We keep getting the same request from labs that heat samples in ultra-high vacuum. They want to run a heater and read its temperature, but they only have one small port free. So I'd like us to make a combined thermocouple and power feedthrough on a CF40 flange: one type K thermocouple plus one heater circuit, out and back, at 10 A and 500 V DC. Figure on 300 a year. I want the whole set, with whatever connects the wires inside and outside, to cost us under €200 to make.

It bolts to a standard ISO 3669 CF40 port: 70 mm flange, six M6 bolts on a 58.7 mm circle, knife edge on 41.9 mm, copper gasket 48.15 outside, 37 inside and 2 thick. Behind the port there's often a frame, so keep it within 50 mm of the sealing face with the outside cable off. Inside, nothing rigid should stick out more than 15 mm past that face. Chambers run at 10⁻⁹ mbar, and a helium leak must stay below 2×10⁻⁹ mbar·l/s. People bake at 400 °C with the fitting bare, and at 200 °C with the inside wiring left on. The fitting shouldn't add more than 2 °C of error to the reading. Someone will catch the cable, so allow for a 100 N tug in any direction where it joins the fitting.

Users must be able to connect and disconnect both sides by hand, replace one wire without scrapping the rest, and not be able to connect it the wrong way round. The thermocouple's plus leg should be recognisable on the bare fitting. We have CNC turning and milling, sheet-metal work, laser welding, a vacuum furnace and a clean room, with the usual subcontractors for grinding, plating, castings, mouldings, technical ceramics and wire.

# The design

**What the bake rules out**

Four conductors have to cross the wall, insulated from each other and from the chamber, and the seal has to survive 400 °C. That excludes potting resin and elastomers. The pressure is harmless: one atmosphere on a 13.5 mm bore is 143 mm² × 0.101 N/mm² = 14.5 N. The real load is expansion, because steel, copper and thermocouple alloy grow faster than the insulator.

Glass beads round the pins are one option. Glass that matches a sealing alloy grows about 5 ppm/K and copper about 17, so a 1.6 mm copper pin cooling through 480 K shrinks away from the bead by about 0.009 mm. I choose alumina with brazed metal joints. Four separately sleeved ceramics would mean four sleeves and four welds into the flange. One disc with four holes needs one of each, and the cost aim decides for it.

**Keeping the steel off the ceramic**

Brazing the disc straight into the 304 flange is the shortest layout. From the filler's freezing point, about 780 °C, steel shrinks roughly 10 ppm/K more than alumina: 0.76%, or 0.10 mm on 13.4 mm. I don't want a thick flange closing on a brittle disc like that. The disc therefore sits in a sleeve of Kovar, an iron-nickel-cobalt sealing alloy whose expansion follows alumina much more closely.

That moves the mismatch to the joint between sleeve and flange. Steel grows about 13 ppm/K more than Kovar, so at 400 °C they differ by 13×10⁻⁶ × 380 = 0.49%. Welded into the solid flange, the sleeve would take all of it, against a yield strain near 345/138,000 = 0.25%. Instead the flange ends in an 8 mm stub of the sleeve's own section, 15 outside and 13.5 inside, and the two thin tubes share the difference, about a quarter of a percent each. Bending in such a tube dies out over √(7.1 × 0.75) = 2.3 mm. The stub is more than three times that long, and 10 mm of sleeve separates the seam from the disc.

The length adds up from the sealing face: 12 of flange, 8 of stub, 10 of free sleeve, 8 of ceramic and 7 of connector shell. That makes 45 mm.

**Getting pins through alumina**

Copper suits the heater pins. A 1.6 mm pin 39 long has 1.72×10⁻⁸ × 0.039 / 2.01×10⁻⁶ = 0.33 mΩ, so 10 A costs 0.033 W. A Kovar pin would match the ceramic but lose nearly 1 W, about half of it in vacuum.

Brazed directly into its hole, copper would shrink about 0.013 mm more than the alumina and pull on the joint. So each pin passes through a 1.8 mm hole with 0.1 mm clearance a side, and a thin Kovar cap closes the gap. The cap's skirt is 0.14 thick, sits in a seat in the ceramic and stands 0.25 clear of the pin. Only a 1.6 mm long neck at its far end grips the pin. The skirt can yield where the ceramic can't.

The thermocouple pins are the matching alloys, KP and KN to IEC 60584, and so are their sockets. With copper in both legs, a temperature difference along the pins would go almost wholly into the reading: 10 °C between the ends gives about 10 °C of error. The positive pin has flat tips and the other three round ones.

The pins stand on a 5.5 mm circle. Neighbouring caps clear each other by 1.5 mm. Crossed ribs 2 mm high on the vacuum face lengthen the path along the ceramic to 5.2 mm over a rib and about 4.7 round its end.

**Connecting it by hand**

Outside, I buy a bayonet plug, shell size 10 after MIL-DTL-26482, and machine its receptacle into the sleeve's air end: a 12.5 bore, five keyways and three studs. A separate receptacle would add a piece and a joint, and a plug of our own would need moulds. Cost settles both.

Inside, a PEEK insert carries four bought size 16 crimp sockets, each of which can be released singly. Brazed copper is soft. At about 60 MPa yield, a pin standing 18.7 mm free sets at 60 × 0.402 / 18.7 = 1.3 N sideways. The insert must therefore be centred before it touches a pin, and then pushed in straight. The flange bore narrows to 13.5 at the level of the pin tips, 4.5 mm under the sealing face, and the 13.2 insert is centred there within 0.15 a side. A key in the flange's mouth admits it in one position and stops it with about 11 mm standing into the chamber. Funnels find the pins, and the sockets float.

**Making 300 a year**

The flange is turned from 304 bar, with stub and bore in one chucking, then drilled and milled. The knife's 20° flank is turned and polished, so no marks run across the sealing edge. Two shallow grooves lead helium to the gasket for leak tests.

The sleeve is turned and bored from tube, its keyways and stud seats are milled, and it is nickel plated except where it is welded. Caps and studs are turned from Kovar rod, and pins are cut from drawn wire with formed tips. The disc is pressed, fired, diamond ground and metallised, which asks for chamfered edges and no undercuts.

The insert is turned from PEEK rod and drilled from both ends. A mould at an assumed €9,000 would add €30 to each of the first year's 300.

**Order of assembly**

The studs are laser welded into blind seats in the sleeve. Caps, pins and filler rings are stacked on the disc, and the stack is lowered into the sleeve onto its ledge, with pin A at the master keyway. One vacuum furnace run at about 835 °C closes every braze: silver-copper eutectic generally, with 2% titanium at the thermocouple pins, whose oxide plain filler doesn't wet.

After a leak test, the flange goes on with its key midway between the power pins. A 0.4 mm spigot centres it, and the seam is laser welded from outside through the full wall, with argon inside. Then come final cleaning and tests for leaks, insulation and polarity. Insert, plug and sockets are packed loose, with the instructions.

**Check against the brief**

- CF40 interface: met, to the brief's sizes: a 70 flange, six 6.7 holes for M6 on 58.7, the knife edge on 41.9, and a 48.3 recess for the 48.15 gasket.
- Within 50 mm outside: met, 45. Within 15 mm inside: met, about 11.
- 10 A: to be tested in vacuum. The sockets and plug are rated 13 A, but the inner sockets have no air to cool them.
- 500 V: to be tested. The smallest open gap between live parts is 1.5 mm. Air at a few millibars can break down below 500 V, so the heater stays off during pump-down. The set-point relay of the chamber's vacuum gauge must therefore enable its supply only below 10⁻³ mbar, which also keeps it off while the chamber is open and the pins can be touched. This interlock isn't in the model. The instructions must give its wiring, and the buyer must be asked whether the labs' gauges have such a relay. It doesn't sense the outside plug, so the supply must also be switched off before that is turned.
- 2 °C of error: to be tested. Each leg is one alloy throughout.
- 10⁻⁹ mbar and the leak limit: to be tested. Every air path through the fitting is welded or brazed.
- 400 °C bare: to be tested over repeated bakes. The 304 yields slightly beside the seam each time, and how many bakes it stands has to be worked out before release. If they are too few, a ring of an alloy that expands between the two must go into the seam. The instructions must limit heating to 25 K/min until the seam is proved.
- 200 °C wired: to be tested. The PEEK is good for 250 °C, and about 0.1 mm of the insert's play in the bore is left even then, but the power sockets' bronze fingers may lose grip over repeated bakes. If they do, sockets sprung by stainless steel must replace them. The outside plug must come off before any bake.
- 100 N tug: to be tested with a bought plug. The cable leaves the plug about 37 mm beyond the air end, so a sideways pull gives 100 × 70 / 114 = 61 MPa at the stub's root. Even doubled for the small radius there, that stays under the 205 MPa or so at which 304 yields. A straight pull on one stud alone gives about 89 MPa. But a sideways pull also tips the plug. If its barrel took none of that, one stud would see about 100 × 37 / 15 = 250 N and 220 MPa, above the yield of soft 304L. The studs are therefore of Kovar, which yields near 345 MPa, and nickel plated like the sleeve. The test must load their welds too, and the 0.35 mm of wall left between one stud's seat and the master keyway.
- Hand connection, one position, single wires, marked plus leg: the last two are met. Each socket, inside and outside, has its own lances and 0.4 mm a side round it for the release tool, and the plus pin ends in a flat 1.1 mm across where the other three are round. One position is missed: the key admits the insert one way only, but its cavities are alike, and so are the plug's, so a replaced wire can go into the wrong one. Connecting by hand there is to be tested, because the bore centres the insert but lets it tilt a little at first, and a crooked push can bend a copper pin. If one bends, the pins must be shortened, so that the bore holds the insert straight before it meets them. On the air side the fit is to be tested with a bought plug. A heater wire in a thermocouple cavity would put 500 V on the thermometer, so the thermocouple contacts must be of a smaller size than the heater's, inside and outside. That means a different plug, still to be found, that takes both sizes at 500 V and 10 A, and other pins, caps, disc and insert to suit. If its shell is larger, the sleeve and the flange's stub and bore must grow with it. Two sizes still let the thermocouple's own legs be swapped. The reading would then fall as the sample warms, and a controller would go on heating. Keeping those two apart by shape is open too. Until that is done, the instructions must have the junction warmed by hand and the reading seen to rise, after any wiring and before the heater is switched on.
- €200: not costed. Prices for every piece, the bought plug and the sockets, and our own hours, have to be added up for 300 a year before release. The single disc, single furnace run, receptacle in the sleeve, bought plug and turned insert serve it.

Two weak spots remain. Only the sockets' grip holds the insert, an estimated 4 N in all, so wires in the chamber need their own support. And a leaking braze can't be repaired, so it means a new unit.

The model that follows doesn't yet have the two sizes of contact, or a shape that keeps the thermocouple's legs apart. We can't release it until both are drawn and tested, the studs have stood the tug, and the number of bakes and the cost are worked out. No heater should be connected without the interlock.

design.py (build123d, millimetres) builds the pieces and their assembly, and ends with product, the parts list, where each made piece names the folder of its shop programs. Its other words: bodies: what moves as one, the first standing still; joins: how the copies of a body hold; joints: a tree, each at 0 in the pose drawn; holds_by: the pair that keeps a setting, or hand, or load; order: each copy with the way it comes from, and how far; show: about six seconds of the product at work; stands: false if it is held, hung or bolted down; mounted: what a wall, door or bench holds; beside: lies by the product; part_of: the larger machine; yearly: how many are made in a year; spec: the ratings, loads, sizes and flows of such a product.

FILE: design.py
"""Type K thermocouple and power feedthrough on a CF40 flange, with its loose connectors."""
from math import atan2, cos, degrees, radians, sin, tan

from build123d import *


# Flange, ISO 3669 CF40. Depths count from the bolt face.
FLANGE_D, FLANGE_T, RIM_CHAMFER = 70, 12, 0.5
RIM_GROOVE_W, RIM_GROOVE_DEPTH = 1, 0.5
BOLTS, BOLT_CIRCLE, BOLT_START, BOLT_HOLE, BOLT_SINK = 6, 58.7, 30, 6.7, 7.3
RECESS_D, KNIFE_D, KNIFE_DEPTH, FLOOR_DEPTH = 48.3, 41.9, 0.65, 1.5
KNIFE_FLANK, KNIFE_BACK, RECESS_CORNER = 20, 70, 0.5
RECESS_DEPTH = KNIFE_DEPTH + (RECESS_D - KNIFE_D) / 2 * tan(radians(KNIFE_FLANK))
FLOOR_D = KNIFE_D - 2 * (FLOOR_DEPTH - KNIFE_DEPTH) / tan(radians(KNIFE_BACK))
LEAK_W, LEAK_DEPTH = 1.8, 0.8
MOUTH_D, EDGE = 15, 0.2
KEY_ANGLE, KEY_W, KEY_T, KEY_TIP_R, KEY_ROOT = 135, 2.4, 1.8, 4.4, 1
THROAT_D, THROAT_L = MOUTH_D + 0.1, 0.4  # bored behind the key, just clear of the milled mouth
LEAD_IN = 0.8  # ends level with the pin tips, so the bore centres the insert first
GAP = 0.05  # on diameter, where metal is brazed or welded to metal
# The flange ends in a stub of the sleeve's section. The two thin tubes share the difference
# in expansion, and their seam lies in the open, beyond the insert's reach
STUB_L, STUB_ROOT = 8, 0.4
SEAM_DEPTH = FLANGE_T + STUB_L
SPIGOT_D, SPIGOT_L = 14.2, 0.4  # centres the sleeve, and melts into the weld

# Sleeve. Its air end is a bayonet receptacle, after MIL-DTL-26482 shell size 10.
LENGTH = 45
SLEEVE_D, SLEEVE_BORE = 15, 13.5
SLEEVE_L = LENGTH - SEAM_DEPTH
SHELL_BORE, SHELL_DEPTH = 12.5, 7  # takes the plug's barrel
KEYWAYS = {0: 3.2, 105: 1.7, 140: 1.7, 215: 1.7, 265: 1.7}  # angle from pin A: width
KEYWAY_R, KEYWAY_CORNER = 6.8, 0.8
KEYWAY_L = 6.5  # leaves the insulator an unbroken ledge, which stops the filler
STUDS, STUD_D, STUD_H, STUD_FROM_END = 3, 2, 1.2, 3
STUD_SUNK = 0.35  # in a blind, flat seat

# Seal and pins, size 16 contacts.
CERAMIC_GAP = 0.1  # on diameter, for metallising, nickel and filler
INSULATOR_D, INSULATOR_L = SLEEVE_BORE - CERAMIC_GAP, 8
INSULATOR_HOLE = 1.8  # clear of the hot copper
BARRIER_L, BARRIER_W, BARRIER_H = 10, 0.8, 2  # crossed ribs, for 5 of creepage between caps
CAP_D, CAP_BORE = 2.38, 2.1  # a thin skirt, 3/32 inch across, stands clear of the pin and yields
CAP_SEAT_D, CAP_SEAT, CAP_SEAT_SINK = 2.5, 1.2, 2.7
CAP_L, CAP_NECK, CAP_NECK_D, CAP_WEB = 8, 1.6, 2, 0.2  # the neck holds the middle of the pin
PIN_D, PIN_L, PIN_CIRCLE, PIN_DEPTH, TIP_CHAMFER = 1.6, 39, 5.5, 4.5, 0.25
POSITIVE_GRADE = "type KP to IEC 60584, 90 Ni 10 Cr"
NEGATIVE_GRADE = "type KN to IEC 60584, 95 Ni with Al, Mn and Si"
PIN_ANGLE = {"A": 90, "B": 180, "C": 270, "D": 0}

# Crimp sockets, size 16. Lengths count from the mouth.
SOCKET_D, SOCKET_MOUTH, SOCKET_VENT = 2.6, 2.4, 0.8
SOCKET_BORE, SOCKET_DEPTH = PIN_D + 0.1, 12.5
HOOD_BORE, FINGER_FROM, FINGER_TO, FINGER_T, FINGER_SLIT = 2.3, 0.7, 4.7, 0.2, 0.2
GRIP_D = PIN_D - 0.1  # four fingers inside the hood are set in, and alone press on the pin
CLIP_D, CLIP_FROM, CLIP_TO = 2.4, 6.5, 10
LANCE_W, LANCE_T, LANCE_R = 0.8, 0.15, 1.8
STOP_D, STOP_FROM, STOP_TO = 3.2, 13.3, 14.4
POWER_BARREL, POWER_L, CUP_FROM, CUP_CONE = 2, 26, 22, 1.5
THERMO_BARREL, THERMO_L = 2.3, 24
BAND_SEAMS, POSITIVE_MARKS, NEGATIVE_MARKS, MARK_W = [0.5, 5], [11, 11.6, 12.2], [12.2], 0.15
WIRE_BORE, WIRE_FROM, SIGHT_AT = 1.4, 16.5, 17.5

# A socket's cavity, alike in insert and plug.
CAVITY_D, LATCH_PLAY = STOP_D + 0.2, 0.4
WAIST_D = SOCKET_D + 0.3  # caught between a socket's lances and its stop, and lets it float
WAIST_CONE = 118  # leads the socket into the waist, and seats its stop

# Vacuum-side insert. Lengths count from its nose.
INSERT_D, INSERT_L = 13.2, 30  # still free in the bore at 250 C
NECK_D, NECK_FROM, NECK_TO = 10.5, 20, 27
GUIDE_W, GUIDE_L, GUIDE_R = KEY_W + 0.3, 18, KEY_TIP_R - 0.2
NOTCH_D = 1.6  # marks cavity A
FUNNEL_D, FUNNEL_ANGLE = 4.4, 60  # finds the pins
SOCKET_SUNK = 1  # under the rear face, for creepage between the power sockets
SOCKET_SET_BACK = INSERT_L - SOCKET_SUNK - POWER_L

# Air-side plug, shell size 10. Lengths count from its face.
BARREL_D, PLUG_KEY_R, PLUG_KEY_PLAY = 12.3, 6.6, 0.5
PLUG_REACH, COLLAR_T = 6.2, 1  # a collar stops on the sleeve's end, short of the ceramic
PLUG_CORE_D, PLUG_CORE_L, PLUG_SET_BACK = 11, 30, 1  # shrouds both ends of the sockets
RING_D, RING_BORE, RING_FROM, RING_FLOOR, RING_TO = 21.7, 15.4, 1, 8, 22
TRACK_D, TRACK_W, TRACK_TURN, DETENT = 18, 2.2, 80, 0.4
KNURL_BANDS, KNURLS, KNURL_SLANT, KNURL_GROOVE = {12.5: 6.5, 20.5: 2}, 36, 30, 0.3  # middle: width
NUT_D, NUT_FROM, NUT_TO, NUT_END, RIBS, RIB_W = 19, 25, 37, 1.5, 6, 1.8
CABLE_D, CLAMP_W, CLAMP_T, CLAMP_SPAN, SADDLE_LIFT = 7, 6, 3, 16, 3.5
SCREW_D, SCREW_L, SCREW_HEAD_D, SCREW_HEAD_H, WASHER_D, WASHER_T = 3, 16, 5, 2.4, 6.5, 0.5

UP = (Align.CENTER, Align.CENTER, Align.MIN)
OUTWARD = (Align.MIN, Align.CENTER)


def make_flange():
    with BuildPart() as flange:
        with BuildSketch():
            Circle(FLANGE_D / 2)
        extrude(amount=-FLANGE_T)
        chamfer(flange.edges().filter_by(GeomType.CIRCLE), RIM_CHAMFER)
        with BuildSketch(Plane.XZ) as recess:  # gasket recess with the knife edge, and rim groove
            Polygon((0, 0), (0, -FLOOR_DEPTH), (FLOOR_D / 2, -FLOOR_DEPTH), (KNIFE_D / 2, -KNIFE_DEPTH),
                    (RECESS_D / 2, -RECESS_DEPTH), (RECESS_D / 2, 0), align=None)
            fillet(recess.vertices().sort_by(Axis.Y)[0], RECESS_CORNER)
            with Locations((FLANGE_D / 2, -FLANGE_T / 2)):
                Rectangle(2 * RIM_GROOVE_DEPTH, RIM_GROOVE_W)
        revolve(axis=Axis.Z, mode=Mode.SUBTRACT)
        back = Plane((0, 0, -FLANGE_T), x_dir=(1, 0, 0), z_dir=(0, 0, -1))
        with Locations(back):  # weld stub
            Cylinder(SLEEVE_D / 2, STUB_L, align=UP)
            fillet(flange.edges(Select.LAST).sort_by(Axis.Z)[-1], STUB_ROOT)
            Cylinder(SPIGOT_D / 2, STUB_L + SPIGOT_L, align=UP)
        with BuildSketch(Plane.XZ.shift_origin((0, 0, -FLOOR_DEPTH - KEY_T))):  # bore behind the key
            Polygon((0, 0), (0, -SEAM_DEPTH), (SLEEVE_BORE / 2, -SEAM_DEPTH), (SLEEVE_BORE / 2, -THROAT_L - LEAD_IN),
                    (THROAT_D / 2, -THROAT_L), (THROAT_D / 2, 0), align=None)
        revolve(axis=Axis.Z, mode=Mode.SUBTRACT)
        floor = Plane.XY.offset(-FLOOR_DEPTH)
        with BuildSketch(floor.rotated((0, 0, KEY_ANGLE))) as mouth:
            Circle(MOUTH_D / 2)
            with Locations((MOUTH_D / 2, 0)):
                SlotOverall(MOUTH_D - 2 * KEY_TIP_R, KEY_W, mode=Mode.SUBTRACT)
            fillet(mouth.vertices().group_by(Axis.X)[-1], KEY_ROOT)
        extrude(amount=-KEY_T, mode=Mode.SUBTRACT)
        floor_face = flange.faces().filter_by(Plane.XY).group_by(Axis.Z)[-2][0]
        chamfer(floor_face.inner_wires()[0].edges(), EDGE)
        with Locations(Plane.XY, back), PolarLocations(BOLT_CIRCLE / 2, BOLTS, BOLT_START):
            CounterSinkHole(BOLT_HOLE / 2, BOLT_SINK / 2, counter_sink_angle=90)
        with BuildSketch():  # leak-test grooves
            with PolarLocations(RECESS_D / 2 - EDGE, 2):
                Rectangle(FLANGE_D / 2, LEAK_W, align=OUTWARD)
        extrude(amount=-LEAK_DEPTH, mode=Mode.SUBTRACT)
    return flange.part


def make_sleeve():
    """The air end lies on z = 0."""
    with BuildPart() as sleeve:
        Cylinder(SLEEVE_D / 2, SLEEVE_L, align=UP)
        Hole(SHELL_BORE / 2)
        chamfer(sleeve.edges().group_by(Axis.Z)[0], EDGE)
        with Locations((0, 0, SLEEVE_L)):
            CounterBoreHole(SLEEVE_BORE / 2, (SPIGOT_D + GAP) / 2, SPIGOT_L, SLEEVE_L - SHELL_DEPTH)
        with BuildSketch():
            for angle, width in KEYWAYS.items():
                RectangleRounded(KEYWAY_R, width, KEYWAY_CORNER, PIN_ANGLE["A"] + angle, OUTWARD)
        extrude(amount=KEYWAY_L, mode=Mode.SUBTRACT)
        with Locations(*stud_places(SLEEVE_D, STUD_FROM_END)):
            Hole((STUD_D + GAP) / 2, STUD_SUNK)
    return sleeve.part


def stud_places(diameter, z, turn=0):
    ring = PolarLocations(diameter / 2, STUDS, PIN_ANGLE["A"] + turn)
    return [Pos(Z=z) * place * Rot(Y=90) for place in ring]


def make_stud():
    with BuildPart() as stud:
        with Locations((0, 0, -STUD_SUNK)):
            Cylinder(STUD_D / 2, STUD_SUNK + STUD_H, align=UP)
        chamfer(stud.edges().sort_by(Axis.Z)[-1], EDGE)
    return stud.part


def make_insulator(stock=0):
    """With grinding stock on its rim, air face and seats, it is the fired blank."""
    with BuildPart() as insulator:
        with Locations((0, 0, -stock)):
            Cylinder(INSULATOR_D / 2 + stock, INSULATOR_L + stock, align=UP)
        chamfer(insulator.edges().filter_by(GeomType.CIRCLE), EDGE + stock)
        with Locations((0, 0, INSULATOR_L)), PolarLocations(PIN_CIRCLE / 2, len(PIN_ANGLE)):
            CounterSinkHole(CAP_SEAT_D / 2 - stock, CAP_SEAT_SINK / 2, CAP_SEAT, 90)
            Hole(INSULATOR_HOLE / 2)
        with BuildSketch(Plane.XY.offset(INSULATOR_L)):
            for angle in (45, -45):
                SlotOverall(BARRIER_L, BARRIER_W, rotation=angle)
        extrude(amount=BARRIER_H)
    return insulator.part


def make_cap():
    with BuildPart() as cap:
        Cylinder(CAP_D / 2, CAP_L - CAP_NECK + CAP_WEB, align=UP)
        Cylinder(CAP_NECK_D / 2, CAP_L, align=UP)
        Hole((PIN_D + GAP) / 2)
        Hole(CAP_BORE / 2, CAP_L - CAP_NECK)
    return cap.part


def make_power_pin():
    with BuildPart() as pin:
        with BuildSketch(Plane.XZ):
            with Locations((0, PIN_L / 2)):
                SlotOverall(PIN_L, PIN_D, rotation=90)
            split(bisect_by=Plane.YZ)
        revolve(axis=Axis.Z)
    return pin.part


def make_negative_pin():
    """Round tips, as on the power pins."""
    return make_power_pin()


def make_positive_pin():
    """Flat tips mark the positive leg."""
    with BuildPart() as pin:
        Cylinder(PIN_D / 2, PIN_L, align=UP)
        chamfer(pin.edges().filter_by(GeomType.CIRCLE), TIP_CHAMFER)
    return pin.part


def cavity(set_back, length):
    """The room for a socket whose mouth lies at set_back."""
    latch, seat = set_back + CLIP_TO + LATCH_PLAY, set_back + STOP_FROM
    cone = [(d / 2, seat + (d - STOP_D) / 2 / tan(radians(WAIST_CONE / 2))) for d in (WAIST_D, CAVITY_D)]
    with BuildPart() as room:
        with BuildSketch(Plane.XZ):
            Polygon((0, 0), (CAVITY_D / 2, 0), (CAVITY_D / 2, latch), (WAIST_D / 2, latch), *cone,
                    (CAVITY_D / 2, length), (0, length), align=None)
        revolve(axis=Axis.Z)
    return room.part


def make_insert():
    """Its guide groove looks toward +x."""
    to_a, room = PIN_ANGLE["A"] - KEY_ANGLE, cavity(SOCKET_SET_BACK, INSERT_L)
    with BuildPart() as insert:
        Cylinder(INSERT_D / 2, NECK_FROM, align=UP)
        Cylinder(NECK_D / 2, NECK_TO, align=UP)
        with Locations((0, 0, NECK_TO)):
            Cylinder(INSERT_D / 2, INSERT_L - NECK_TO, align=UP)
        rims = insert.edges().filter_by(GeomType.CIRCLE).sort_by(Axis.Z)
        chamfer([rims[0], rims[-1]], EDGE)
        with PolarLocations(PIN_CIRCLE / 2, len(PIN_ANGLE), to_a):
            add(room, mode=Mode.SUBTRACT)
            with Locations(Rot(X=180)):
                CounterSinkHole(CAVITY_D / 2, FUNNEL_D / 2, SOCKET_SET_BACK, FUNNEL_ANGLE)
        with BuildSketch(Plane.XY.offset(NECK_TO)):
            with PolarLocations(INSERT_D / 2, 1, to_a):
                Circle(NOTCH_D / 2)
        extrude(amount=INSERT_L - NECK_TO, mode=Mode.SUBTRACT)
        with BuildSketch(Plane.YZ.offset(GUIDE_R)):
            SlotOverall(2 * GUIDE_L, GUIDE_W, rotation=90)
        extrude(amount=INSERT_D / 2, mode=Mode.SUBTRACT)
    return insert.part


def socket(tail, length):
    """A crimp socket; tail is the outline of its wire barrel."""
    with BuildPart() as fingers:
        with BuildSketch(Plane.XZ) as finger:
            Polygon((GRIP_D / 2, FINGER_FROM), (GRIP_D / 2 + FINGER_T, FINGER_FROM),
                    (SOCKET_BORE / 2 + FINGER_T, FINGER_TO), (SOCKET_BORE / 2, FINGER_TO), align=None)
            chamfer(finger.vertices().sort_by(Axis.X)[0], FINGER_T / 2)
        revolve(axis=Axis.Z)
        for angle in (0, 90):
            Box(FINGER_SLIT, SOCKET_D, FINGER_TO, (0, 0, angle), UP, Mode.SUBTRACT)
    with BuildPart() as contact:
        with BuildSketch(Plane.XZ):
            Polygon((0, 0), (SOCKET_D / 2, 0), (SOCKET_D / 2, CLIP_FROM), (CLIP_D / 2, CLIP_FROM),
                    (CLIP_D / 2, CLIP_TO), (SOCKET_D / 2, CLIP_TO), (SOCKET_D / 2, STOP_FROM),
                    (STOP_D / 2, STOP_FROM), (STOP_D / 2, STOP_TO), *tail, (0, length), align=None)
        revolve(axis=Axis.Z)
        with BuildSketch(Plane.XZ):  # two lances
            Polygon((CLIP_D / 2 - 2 * LANCE_T, CLIP_FROM), (CLIP_D / 2 - LANCE_T, CLIP_FROM),
                    (LANCE_R, CLIP_TO), (LANCE_R - LANCE_T, CLIP_TO), align=None)
            mirror(about=Plane.YZ)
        extrude(amount=LANCE_W / 2, both=True)
        with Locations(Rot(X=180)):
            CounterSinkHole(SOCKET_BORE / 2, SOCKET_MOUTH / 2, SOCKET_DEPTH)
        with Locations((0, 0, FINGER_FROM - FINGER_SLIT)):  # inside of the hood
            Cylinder(HOOD_BORE / 2, FINGER_TO - FINGER_FROM + FINGER_SLIT, align=UP, mode=Mode.SUBTRACT)
        add(fingers.part)
        with Locations((0, 0, length)):
            Hole(WIRE_BORE / 2, length - WIRE_FROM)
        with Locations(Pos(Z=SIGHT_AT) * Rot(X=-90)):
            Cylinder(SOCKET_VENT / 2, STOP_D, align=UP, mode=Mode.SUBTRACT)
    return contact.part


def make_power_socket():
    with BuildPart() as contact:
        add(socket([(POWER_BARREL / 2, STOP_TO), (POWER_BARREL / 2, CUP_FROM),
                    (STOP_D / 2, CUP_FROM + CUP_CONE), (STOP_D / 2, POWER_L)], POWER_L))
        with Locations((0, 0, POWER_L)):  # cup for the wire's insulation
            Hole(SOCKET_D / 2, POWER_L - CUP_FROM - CUP_CONE)
        with Locations(Pos(Z=SOCKET_DEPTH - SOCKET_VENT) * Rot(X=-90)):
            Cylinder(SOCKET_VENT / 2, STOP_D, align=UP, mode=Mode.SUBTRACT)
    return contact.part


def make_thermocouple_socket(marks):
    """Its hood is a split band, and fine grooves tell the alloy."""
    with BuildPart() as contact:
        add(socket([(THERMO_BARREL / 2, STOP_TO), (THERMO_BARREL / 2, THERMO_L)], THERMO_L))
        Box(FINGER_SLIT, STOP_D, FINGER_TO, align=UP, mode=Mode.SUBTRACT)
        with BuildSketch(Plane.XZ):
            with Locations(*[(SOCKET_D / 2, z) for z in BAND_SEAMS + marks]):
                Rectangle(MARK_W, MARK_W)
        revolve(axis=Axis.Z, mode=Mode.SUBTRACT)
    return contact.part


def make_plug_shell():
    """Keyed barrel, ribbed nut and cable clamp of the bought plug."""
    # Nut, saddles, washers and steel screws are separate parts as sold, and one solid here
    clamp = Plane.XZ.shift_origin((0, 0, NUT_TO + CLAMP_W / 2 - EDGE))
    with BuildPart() as shell:
        with BuildSketch():
            for angle, width in KEYWAYS.items():
                RectangleRounded(PLUG_KEY_R, width - PLUG_KEY_PLAY, 2 * EDGE, PIN_ANGLE["A"] - angle, OUTWARD)
        extrude(amount=PLUG_REACH)
        Cylinder(BARREL_D / 2, RING_TO, align=UP)
        with Locations((0, 0, PLUG_REACH)):
            Cylinder(SLEEVE_D / 2, COLLAR_T, align=UP)
        with Locations((0, 0, RING_TO)):
            Cylinder(NUT_D / 2, NUT_TO - RING_TO, align=UP)
        with BuildSketch(Plane.XY.offset(NUT_FROM)):
            Circle(NUT_D / 2 + EDGE)
            with PolarLocations(NUT_D / 2, RIBS):
                RectangleRounded(RIB_W + 2 * EDGE, RIB_W, 2 * EDGE)
        extrude(amount=NUT_TO - NUT_FROM)
        with Locations((0, 0, NUT_TO - NUT_END)):  # rim behind the ribs
            Cylinder((NUT_D + RIB_W) / 2, NUT_END, align=UP)
        for lift in (-SADDLE_LIFT - CLAMP_T, -CLAMP_T / 2, SADDLE_LIFT):  # saddles and ears
            with BuildSketch(clamp.offset(lift)):
                SlotCenterToCenter(CLAMP_SPAN, CLAMP_W)
            extrude(amount=CLAMP_T)
        with BuildSketch(Plane.XY.offset(NUT_TO)):  # the saddles arch over the cable
            SlotCenterToCenter(SADDLE_LIFT, CABLE_D + CLAMP_T + NUT_END, rotation=90)
            Rectangle(CLAMP_SPAN, 2 * SADDLE_LIFT, mode=Mode.SUBTRACT)
        extrude(amount=CLAMP_W - EDGE)
        for turn in (0, 180):  # one screw from each side
            seat = Pos(-CLAMP_SPAN / 2, 0, -SADDLE_LIFT - CLAMP_T - WASHER_T - SCREW_HEAD_H)
            with Locations(Rot(Z=turn) * clamp.location * seat):
                Cylinder(SCREW_HEAD_D / 2, SCREW_HEAD_H, align=UP)
                Cylinder(SCREW_D / 2, SCREW_HEAD_H + SCREW_L, align=UP)
                Box(SCREW_D / 4, SCREW_HEAD_D + EDGE, SCREW_HEAD_H, mode=Mode.SUBTRACT)
                with Locations((0, 0, SCREW_HEAD_H)):
                    Cylinder(WASHER_D / 2, WASHER_T, align=UP)
        Hole(PLUG_CORE_D / 2, NUT_TO - NUT_END)  # the wires draw together behind the core
        Hole(CABLE_D / 2 + EDGE)
    return shell.part


def make_plug_ring():
    """Coupling ring of the bought plug. The wave spring under its floor isn't drawn"""
    entry, locked = RING_FROM + TRACK_W / 2, PLUG_REACH - STUD_FROM_END + (TRACK_W - STUD_D) / 2
    rise = locked + DETENT - entry
    with BuildPart() as ramp:
        with BuildLine():
            Helix(rise * 360 / TRACK_TURN, rise, TRACK_D / 2, (0, 0, entry))
        with BuildSketch(Plane.XZ):
            with Locations(((TRACK_D - TRACK_W) / 2, entry)):
                Rectangle(TRACK_W, TRACK_W)
        sweep(is_frenet=True)
    with BuildPart() as ring:
        with Locations((0, 0, RING_FROM)):
            Cylinder(RING_D / 2, RING_TO - RING_FROM, align=UP)
        chamfer(ring.edges().filter_by(GeomType.CIRCLE), RIM_CHAMFER)
        Hole(BARREL_D / 2)
        Hole(RING_BORE / 2, RING_FLOOR)
        with PolarLocations(0, STUDS, PIN_ANGLE["A"]):
            add(ramp.part, mode=Mode.SUBTRACT)
        with BuildSketch():  # entries for the studs
            with PolarLocations(0, STUDS, PIN_ANGLE["A"]):
                RectangleRounded(TRACK_D / 2 + EDGE, 2 * STUD_D, KEYWAY_CORNER, align=OUTWARD)
        extrude(amount=locked, mode=Mode.SUBTRACT)
        with BuildSketch(*stud_places(TRACK_D + EDGE, locked + DETENT, TRACK_TURN)):  # detents
            SlotCenterToCenter(2 * DETENT, TRACK_W)
        extrude(amount=-TRACK_W, mode=Mode.SUBTRACT)
        with Locations(*stud_places(RING_D, PLUG_REACH)):  # sight holes show the sleeve's end when home
            Hole(STUD_D / 2, (RING_D - BARREL_D) / 2)
        for z, width in KNURL_BANDS.items():  # diamond knurls
            for slant in (-KNURL_SLANT, KNURL_SLANT):
                with Locations((0, 0, z)), PolarLocations(RING_D / 2, KNURLS):
                    Box(2 * KNURL_GROOVE, KNURL_GROOVE, width / cos(radians(slant)), (slant, 0, 0), mode=Mode.SUBTRACT)
    return ring.part


def make_plug_core():
    room = cavity(PLUG_SET_BACK, PLUG_CORE_L)
    with BuildPart() as core:
        Cylinder(PLUG_CORE_D / 2, PLUG_CORE_L, align=UP)
        with PolarLocations(PIN_CIRCLE / 2, len(PIN_ANGLE)):
            add(room, mode=Mode.SUBTRACT)
    return core.part


RIM_BACK = FLANGE_T - RIM_CHAMFER
LEAN = atan2((FLANGE_D - SLEEVE_D) / 2, LENGTH - EDGE - RIM_BACK)
FACE_Z = FLANGE_D / 2 * cos(LEAN) + RIM_BACK * sin(LEAN)
FACE = Location((0, 0, FACE_Z), (90 - degrees(LEAN), 0, 0))
AIR_END = FACE * Pos(Z=-LENGTH)
CAP_Z, PIN_Z = SHELL_DEPTH + INSULATOR_L - CAP_SEAT, LENGTH - PIN_DEPTH - PIN_L
INSERT_AT = Location((42, 54, 0))
PLUG_AT = Location((62, 62, RING_D / 2), (-90, 0, 180))
SOCKETS_AT, SOCKET_PITCH = Location((98, 104, STOP_D / 2), (-90, 0, 180)), (10, 30)


def pin_place(name, z):
    return AIR_END * Rot(Z=PIN_ANGLE[name]) * Pos(PIN_CIRCLE / 2, 0, z)


def socket_place(column, row):
    return Pos(column * SOCKET_PITCH[0], row * SOCKET_PITCH[1]) * SOCKETS_AT


if __name__ == "__main__":
    flange, sleeve, stud = make_flange(), make_sleeve(), make_stud()
    insulator, cap, insert = make_insulator(), make_cap(), make_insert()
    power_pin, negative_pin, positive_pin = make_power_pin(), make_negative_pin(), make_positive_pin()
    plug_shell, plug_ring, plug_core = make_plug_shell(), make_plug_ring(), make_plug_core()
    power_socket = make_power_socket()
    positive_socket = make_thermocouple_socket(POSITIVE_MARKS)
    negative_socket = make_thermocouple_socket(NEGATIVE_MARKS)
    assembly = Compound(children=[
        FACE * flange,  # Flange-1
        AIR_END * sleeve,  # Sleeve-1
        *[AIR_END * place * stud for place in stud_places(SLEEVE_D, STUD_FROM_END)],  # Stud
        AIR_END * Pos(Z=SHELL_DEPTH) * insulator,  # Insulator-1
        *[pin_place(name, CAP_Z) * cap for name in PIN_ANGLE],  # Cap
        *[pin_place(name, PIN_Z) * power_pin for name in "AB"],  # Power pin
        pin_place("C", PIN_Z) * negative_pin,  # Negative pin-1
        pin_place("D", PIN_Z) * positive_pin,  # Positive pin-1
        INSERT_AT * insert,  # Insert-1
        PLUG_AT * plug_shell,  # Plug shell-1
        PLUG_AT * plug_ring,  # Plug ring-1
        PLUG_AT * plug_core,  # Plug core-1
        *[socket_place(column, row) * power_socket for column in (-2, -1) for row in (0, 1)],  # Power socket
        *[socket_place(column, 0) * positive_socket for column in (0, 1)],  # Positive socket
        *[socket_place(column, 1) * negative_socket for column in (0, 1)],  # Negative socket
    ])

VACUUM_WAY, AIR_WAY = [0, -cos(LEAN), sin(LEAN)], [0, cos(LEAN), -sin(LEAN)]
STUD_WAYS = {f"Stud-{n}": list((AIR_END * place).z_axis.direction)
             for n, place in enumerate(stud_places(SLEEVE_D, STUD_FROM_END), 1)}
PINS = ["Power pin-1", "Power pin-2", "Negative pin-1", "Positive pin-1"]
CAPS = ["Cap-1", "Cap-2", "Cap-3", "Cap-4"]
PLUG = ["Plug shell-1", "Plug ring-1", "Plug core-1"]
SOCKET_COUNT = {"Power": 4, "Positive": 2, "Negative": 2}  # one a pin end
SOCKETS = [f"{kind} socket-{n + 1}" for kind, count in SOCKET_COUNT.items() for n in range(count)]
PLUG_NAME = "bayonet cable plug, shell size 10, for 4 size 16 sockets, with cable clamp, 500 V 13 A"

product = {
    "name": "Type K thermocouple and power feedthrough on a CF40 flange",
    "yearly": 300,
    "pieces": {
        "Flange": {"folder": "flange", "material": "stainless steel 304", "finish": "stainless"},
        "Sleeve": {"folder": "sleeve", "material": "nickel alloy Kovar", "finish": "nickel"},
        "Stud": {"folder": "stud", "material": "nickel alloy Kovar", "finish": "nickel"},
        "Insulator": {"folder": "insulator", "material": "ceramic Al2O3", "finish": "white ceramic"},
        "Cap": {"folder": "cap", "material": "nickel alloy Kovar", "finish": "nickel"},
        "Power pin": {"folder": "power_pin", "material": "copper OFHC", "finish": "copper"},
        "Negative pin": {"folder": "negative_pin", "grade": NEGATIVE_GRADE, "material": "nickel alloy 200",
                         "finish": "stainless"},
        "Positive pin": {"folder": "positive_pin", "grade": POSITIVE_GRADE, "material": "nichrome",
                         "finish": "stainless"},
        "Insert": {"folder": "insert", "material": "PEEK", "finish": "#b3a988 plastic"},
        "Plug shell": {"bought": PLUG_NAME, "material": "zinc", "finish": "nickel", "grams": 26},
        "Plug ring": {"bought": PLUG_NAME, "material": "zinc", "finish": "nickel", "grams": 14},
        "Plug core": {"bought": PLUG_NAME, "material": "PBT-GF30 V0", "finish": "black plastic", "grams": 2},
        # Each socket's steel lance clip is drawn as one with it
        "Power socket": {"bought": "crimp socket contact, size 16, gold plated, 13 A",
                         "material": "phosphor bronze", "finish": "gold", "grams": 0.6},
        # These are of unplated KP and KN alloy, like their pins
        "Positive socket": {"bought": "crimp socket contact, size 16, thermocouple alloy KP",
                            "material": "nichrome", "finish": "nickel", "grams": 0.6},
        "Negative socket": {"bought": "crimp socket contact, size 16, thermocouple alloy KN",
                            "material": "nickel alloy 200", "finish": "nickel", "grams": 0.6},
    },
    # The connectors come loose. In use the insert slides in as far as the key,
    # and the plug's ring turns up its ramps until the studs drop into the detents.
    "bodies": {"feedthrough": ["Flange-1"], "coupling ring": ["Plug ring-1"]},
    "joints": [{"name": "coupling", "type": "hinge", "on": "feedthrough", "moves": "coupling ring",
                "at": list(PLUG_AT.position), "axis": list(-PLUG_AT.z_axis.direction), "holds_by": "hand"}],
    "show": [{"move": {"coupling": turn}, "seconds": 2} for turn in (TRACK_TURN, 0, 360)],
    "joins": [
        # Laser welds round the rims of the studs' seats, no deeper than the seats
        *[[name, "Sleeve-1", "weld"] for name in STUD_WAYS],
        # One run of the vacuum furnace at 835 C. The filler rings lie in the corner over each joint,
        # are sized to fill no more than it, and aren't drawn
        # Silver-copper eutectic on the metallising and the copper
        ["Insulator-1", "Sleeve-1", "braze"],
        *[[name, "Insulator-1", "braze"] for name in CAPS],
        *[[pin, name, "braze"] for pin, name in zip(PINS[:2], CAPS[:2])],
        # Active filler, 63 Ag 35 Cu 2 Ti, which wets the oxide on the bare thermocouple wires
        *[[pin, name, "braze"] for pin, name in zip(PINS[2:], CAPS[2:])],
        # Laser butt weld without filler, from outside and through the whole wall, with argon inside
        ["Sleeve-1", "Flange-1", "weld"],
    ],
    "order": [
        {"group": "stack", "steps": [
            {"put": ["Insulator-1"]},
            {"put": CAPS, "from": VACUUM_WAY, "travel": CAP_L},
            {"put": PINS, "from": VACUUM_WAY, "travel": PIN_L},
        ]},
        {"group": "seal", "steps": [
            {"put": ["Sleeve-1"]},
            *[{"put": [name], "from": way, "travel": 5} for name, way in STUD_WAYS.items()],
            {"put": ["@stack"], "from": VACUUM_WAY, "travel": LENGTH},  # onto the brazing jig, A at the master keyway
        ]},
        {"put": ["@seal"]},
        {"put": ["Flange-1"], "from": VACUUM_WAY, "travel": SEAM_DEPTH},  # a mandrel sets the key between A and B
        *[{"put": loose, "from": [0, 0, 1], "travel": 30} for loose in (["Insert-1"], PLUG, SOCKETS)],
    ],
    "stands": False,
    "mounted": ["Flange-1"],  # by the chamber's six M6 bolts, over its copper gasket
    "part_of": "vacuum chamber",
    "beside": ["Insert-1", *PLUG, *SOCKETS],
    "spec": {
        "mates": [["Flange-1", "CF40 flange", list(FACE.position), VACUUM_WAY],
                  ["Sleeve-1", "bayonet receptacle, shell size 10", list(AIR_END.position), AIR_WAY]],
        "vacuum": ["Flange-1", "Sleeve-1", "Insulator-1", *CAPS, *PINS],
        "mbar": 1e-10, "bake_c": 450, "range_c": [-196, 450],  # the bare unit
        "wired": {"vacuum": ["Insert-1", "Power socket-1", "Power socket-2", "Positive socket-1", "Negative socket-1"],
                  "bake_c": 250},  # with these in the chamber too, and the air-side plug taken off
        "volts": 500, "amps": 13,  # DC, on the power pins; the thermocouple pair carries millivolts
        "grams": 375,  # with the connectors
        "loads": [{"on": "Insulator-1", "newtons": 15, "way": VACUUM_WAY},  # the atmosphere
                  {"on": "Sleeve-1", "newtons": 100, "way": [1, 0, 0],  # a tug on the cable
                   "at": list(AIR_END.position)}],
    },
}
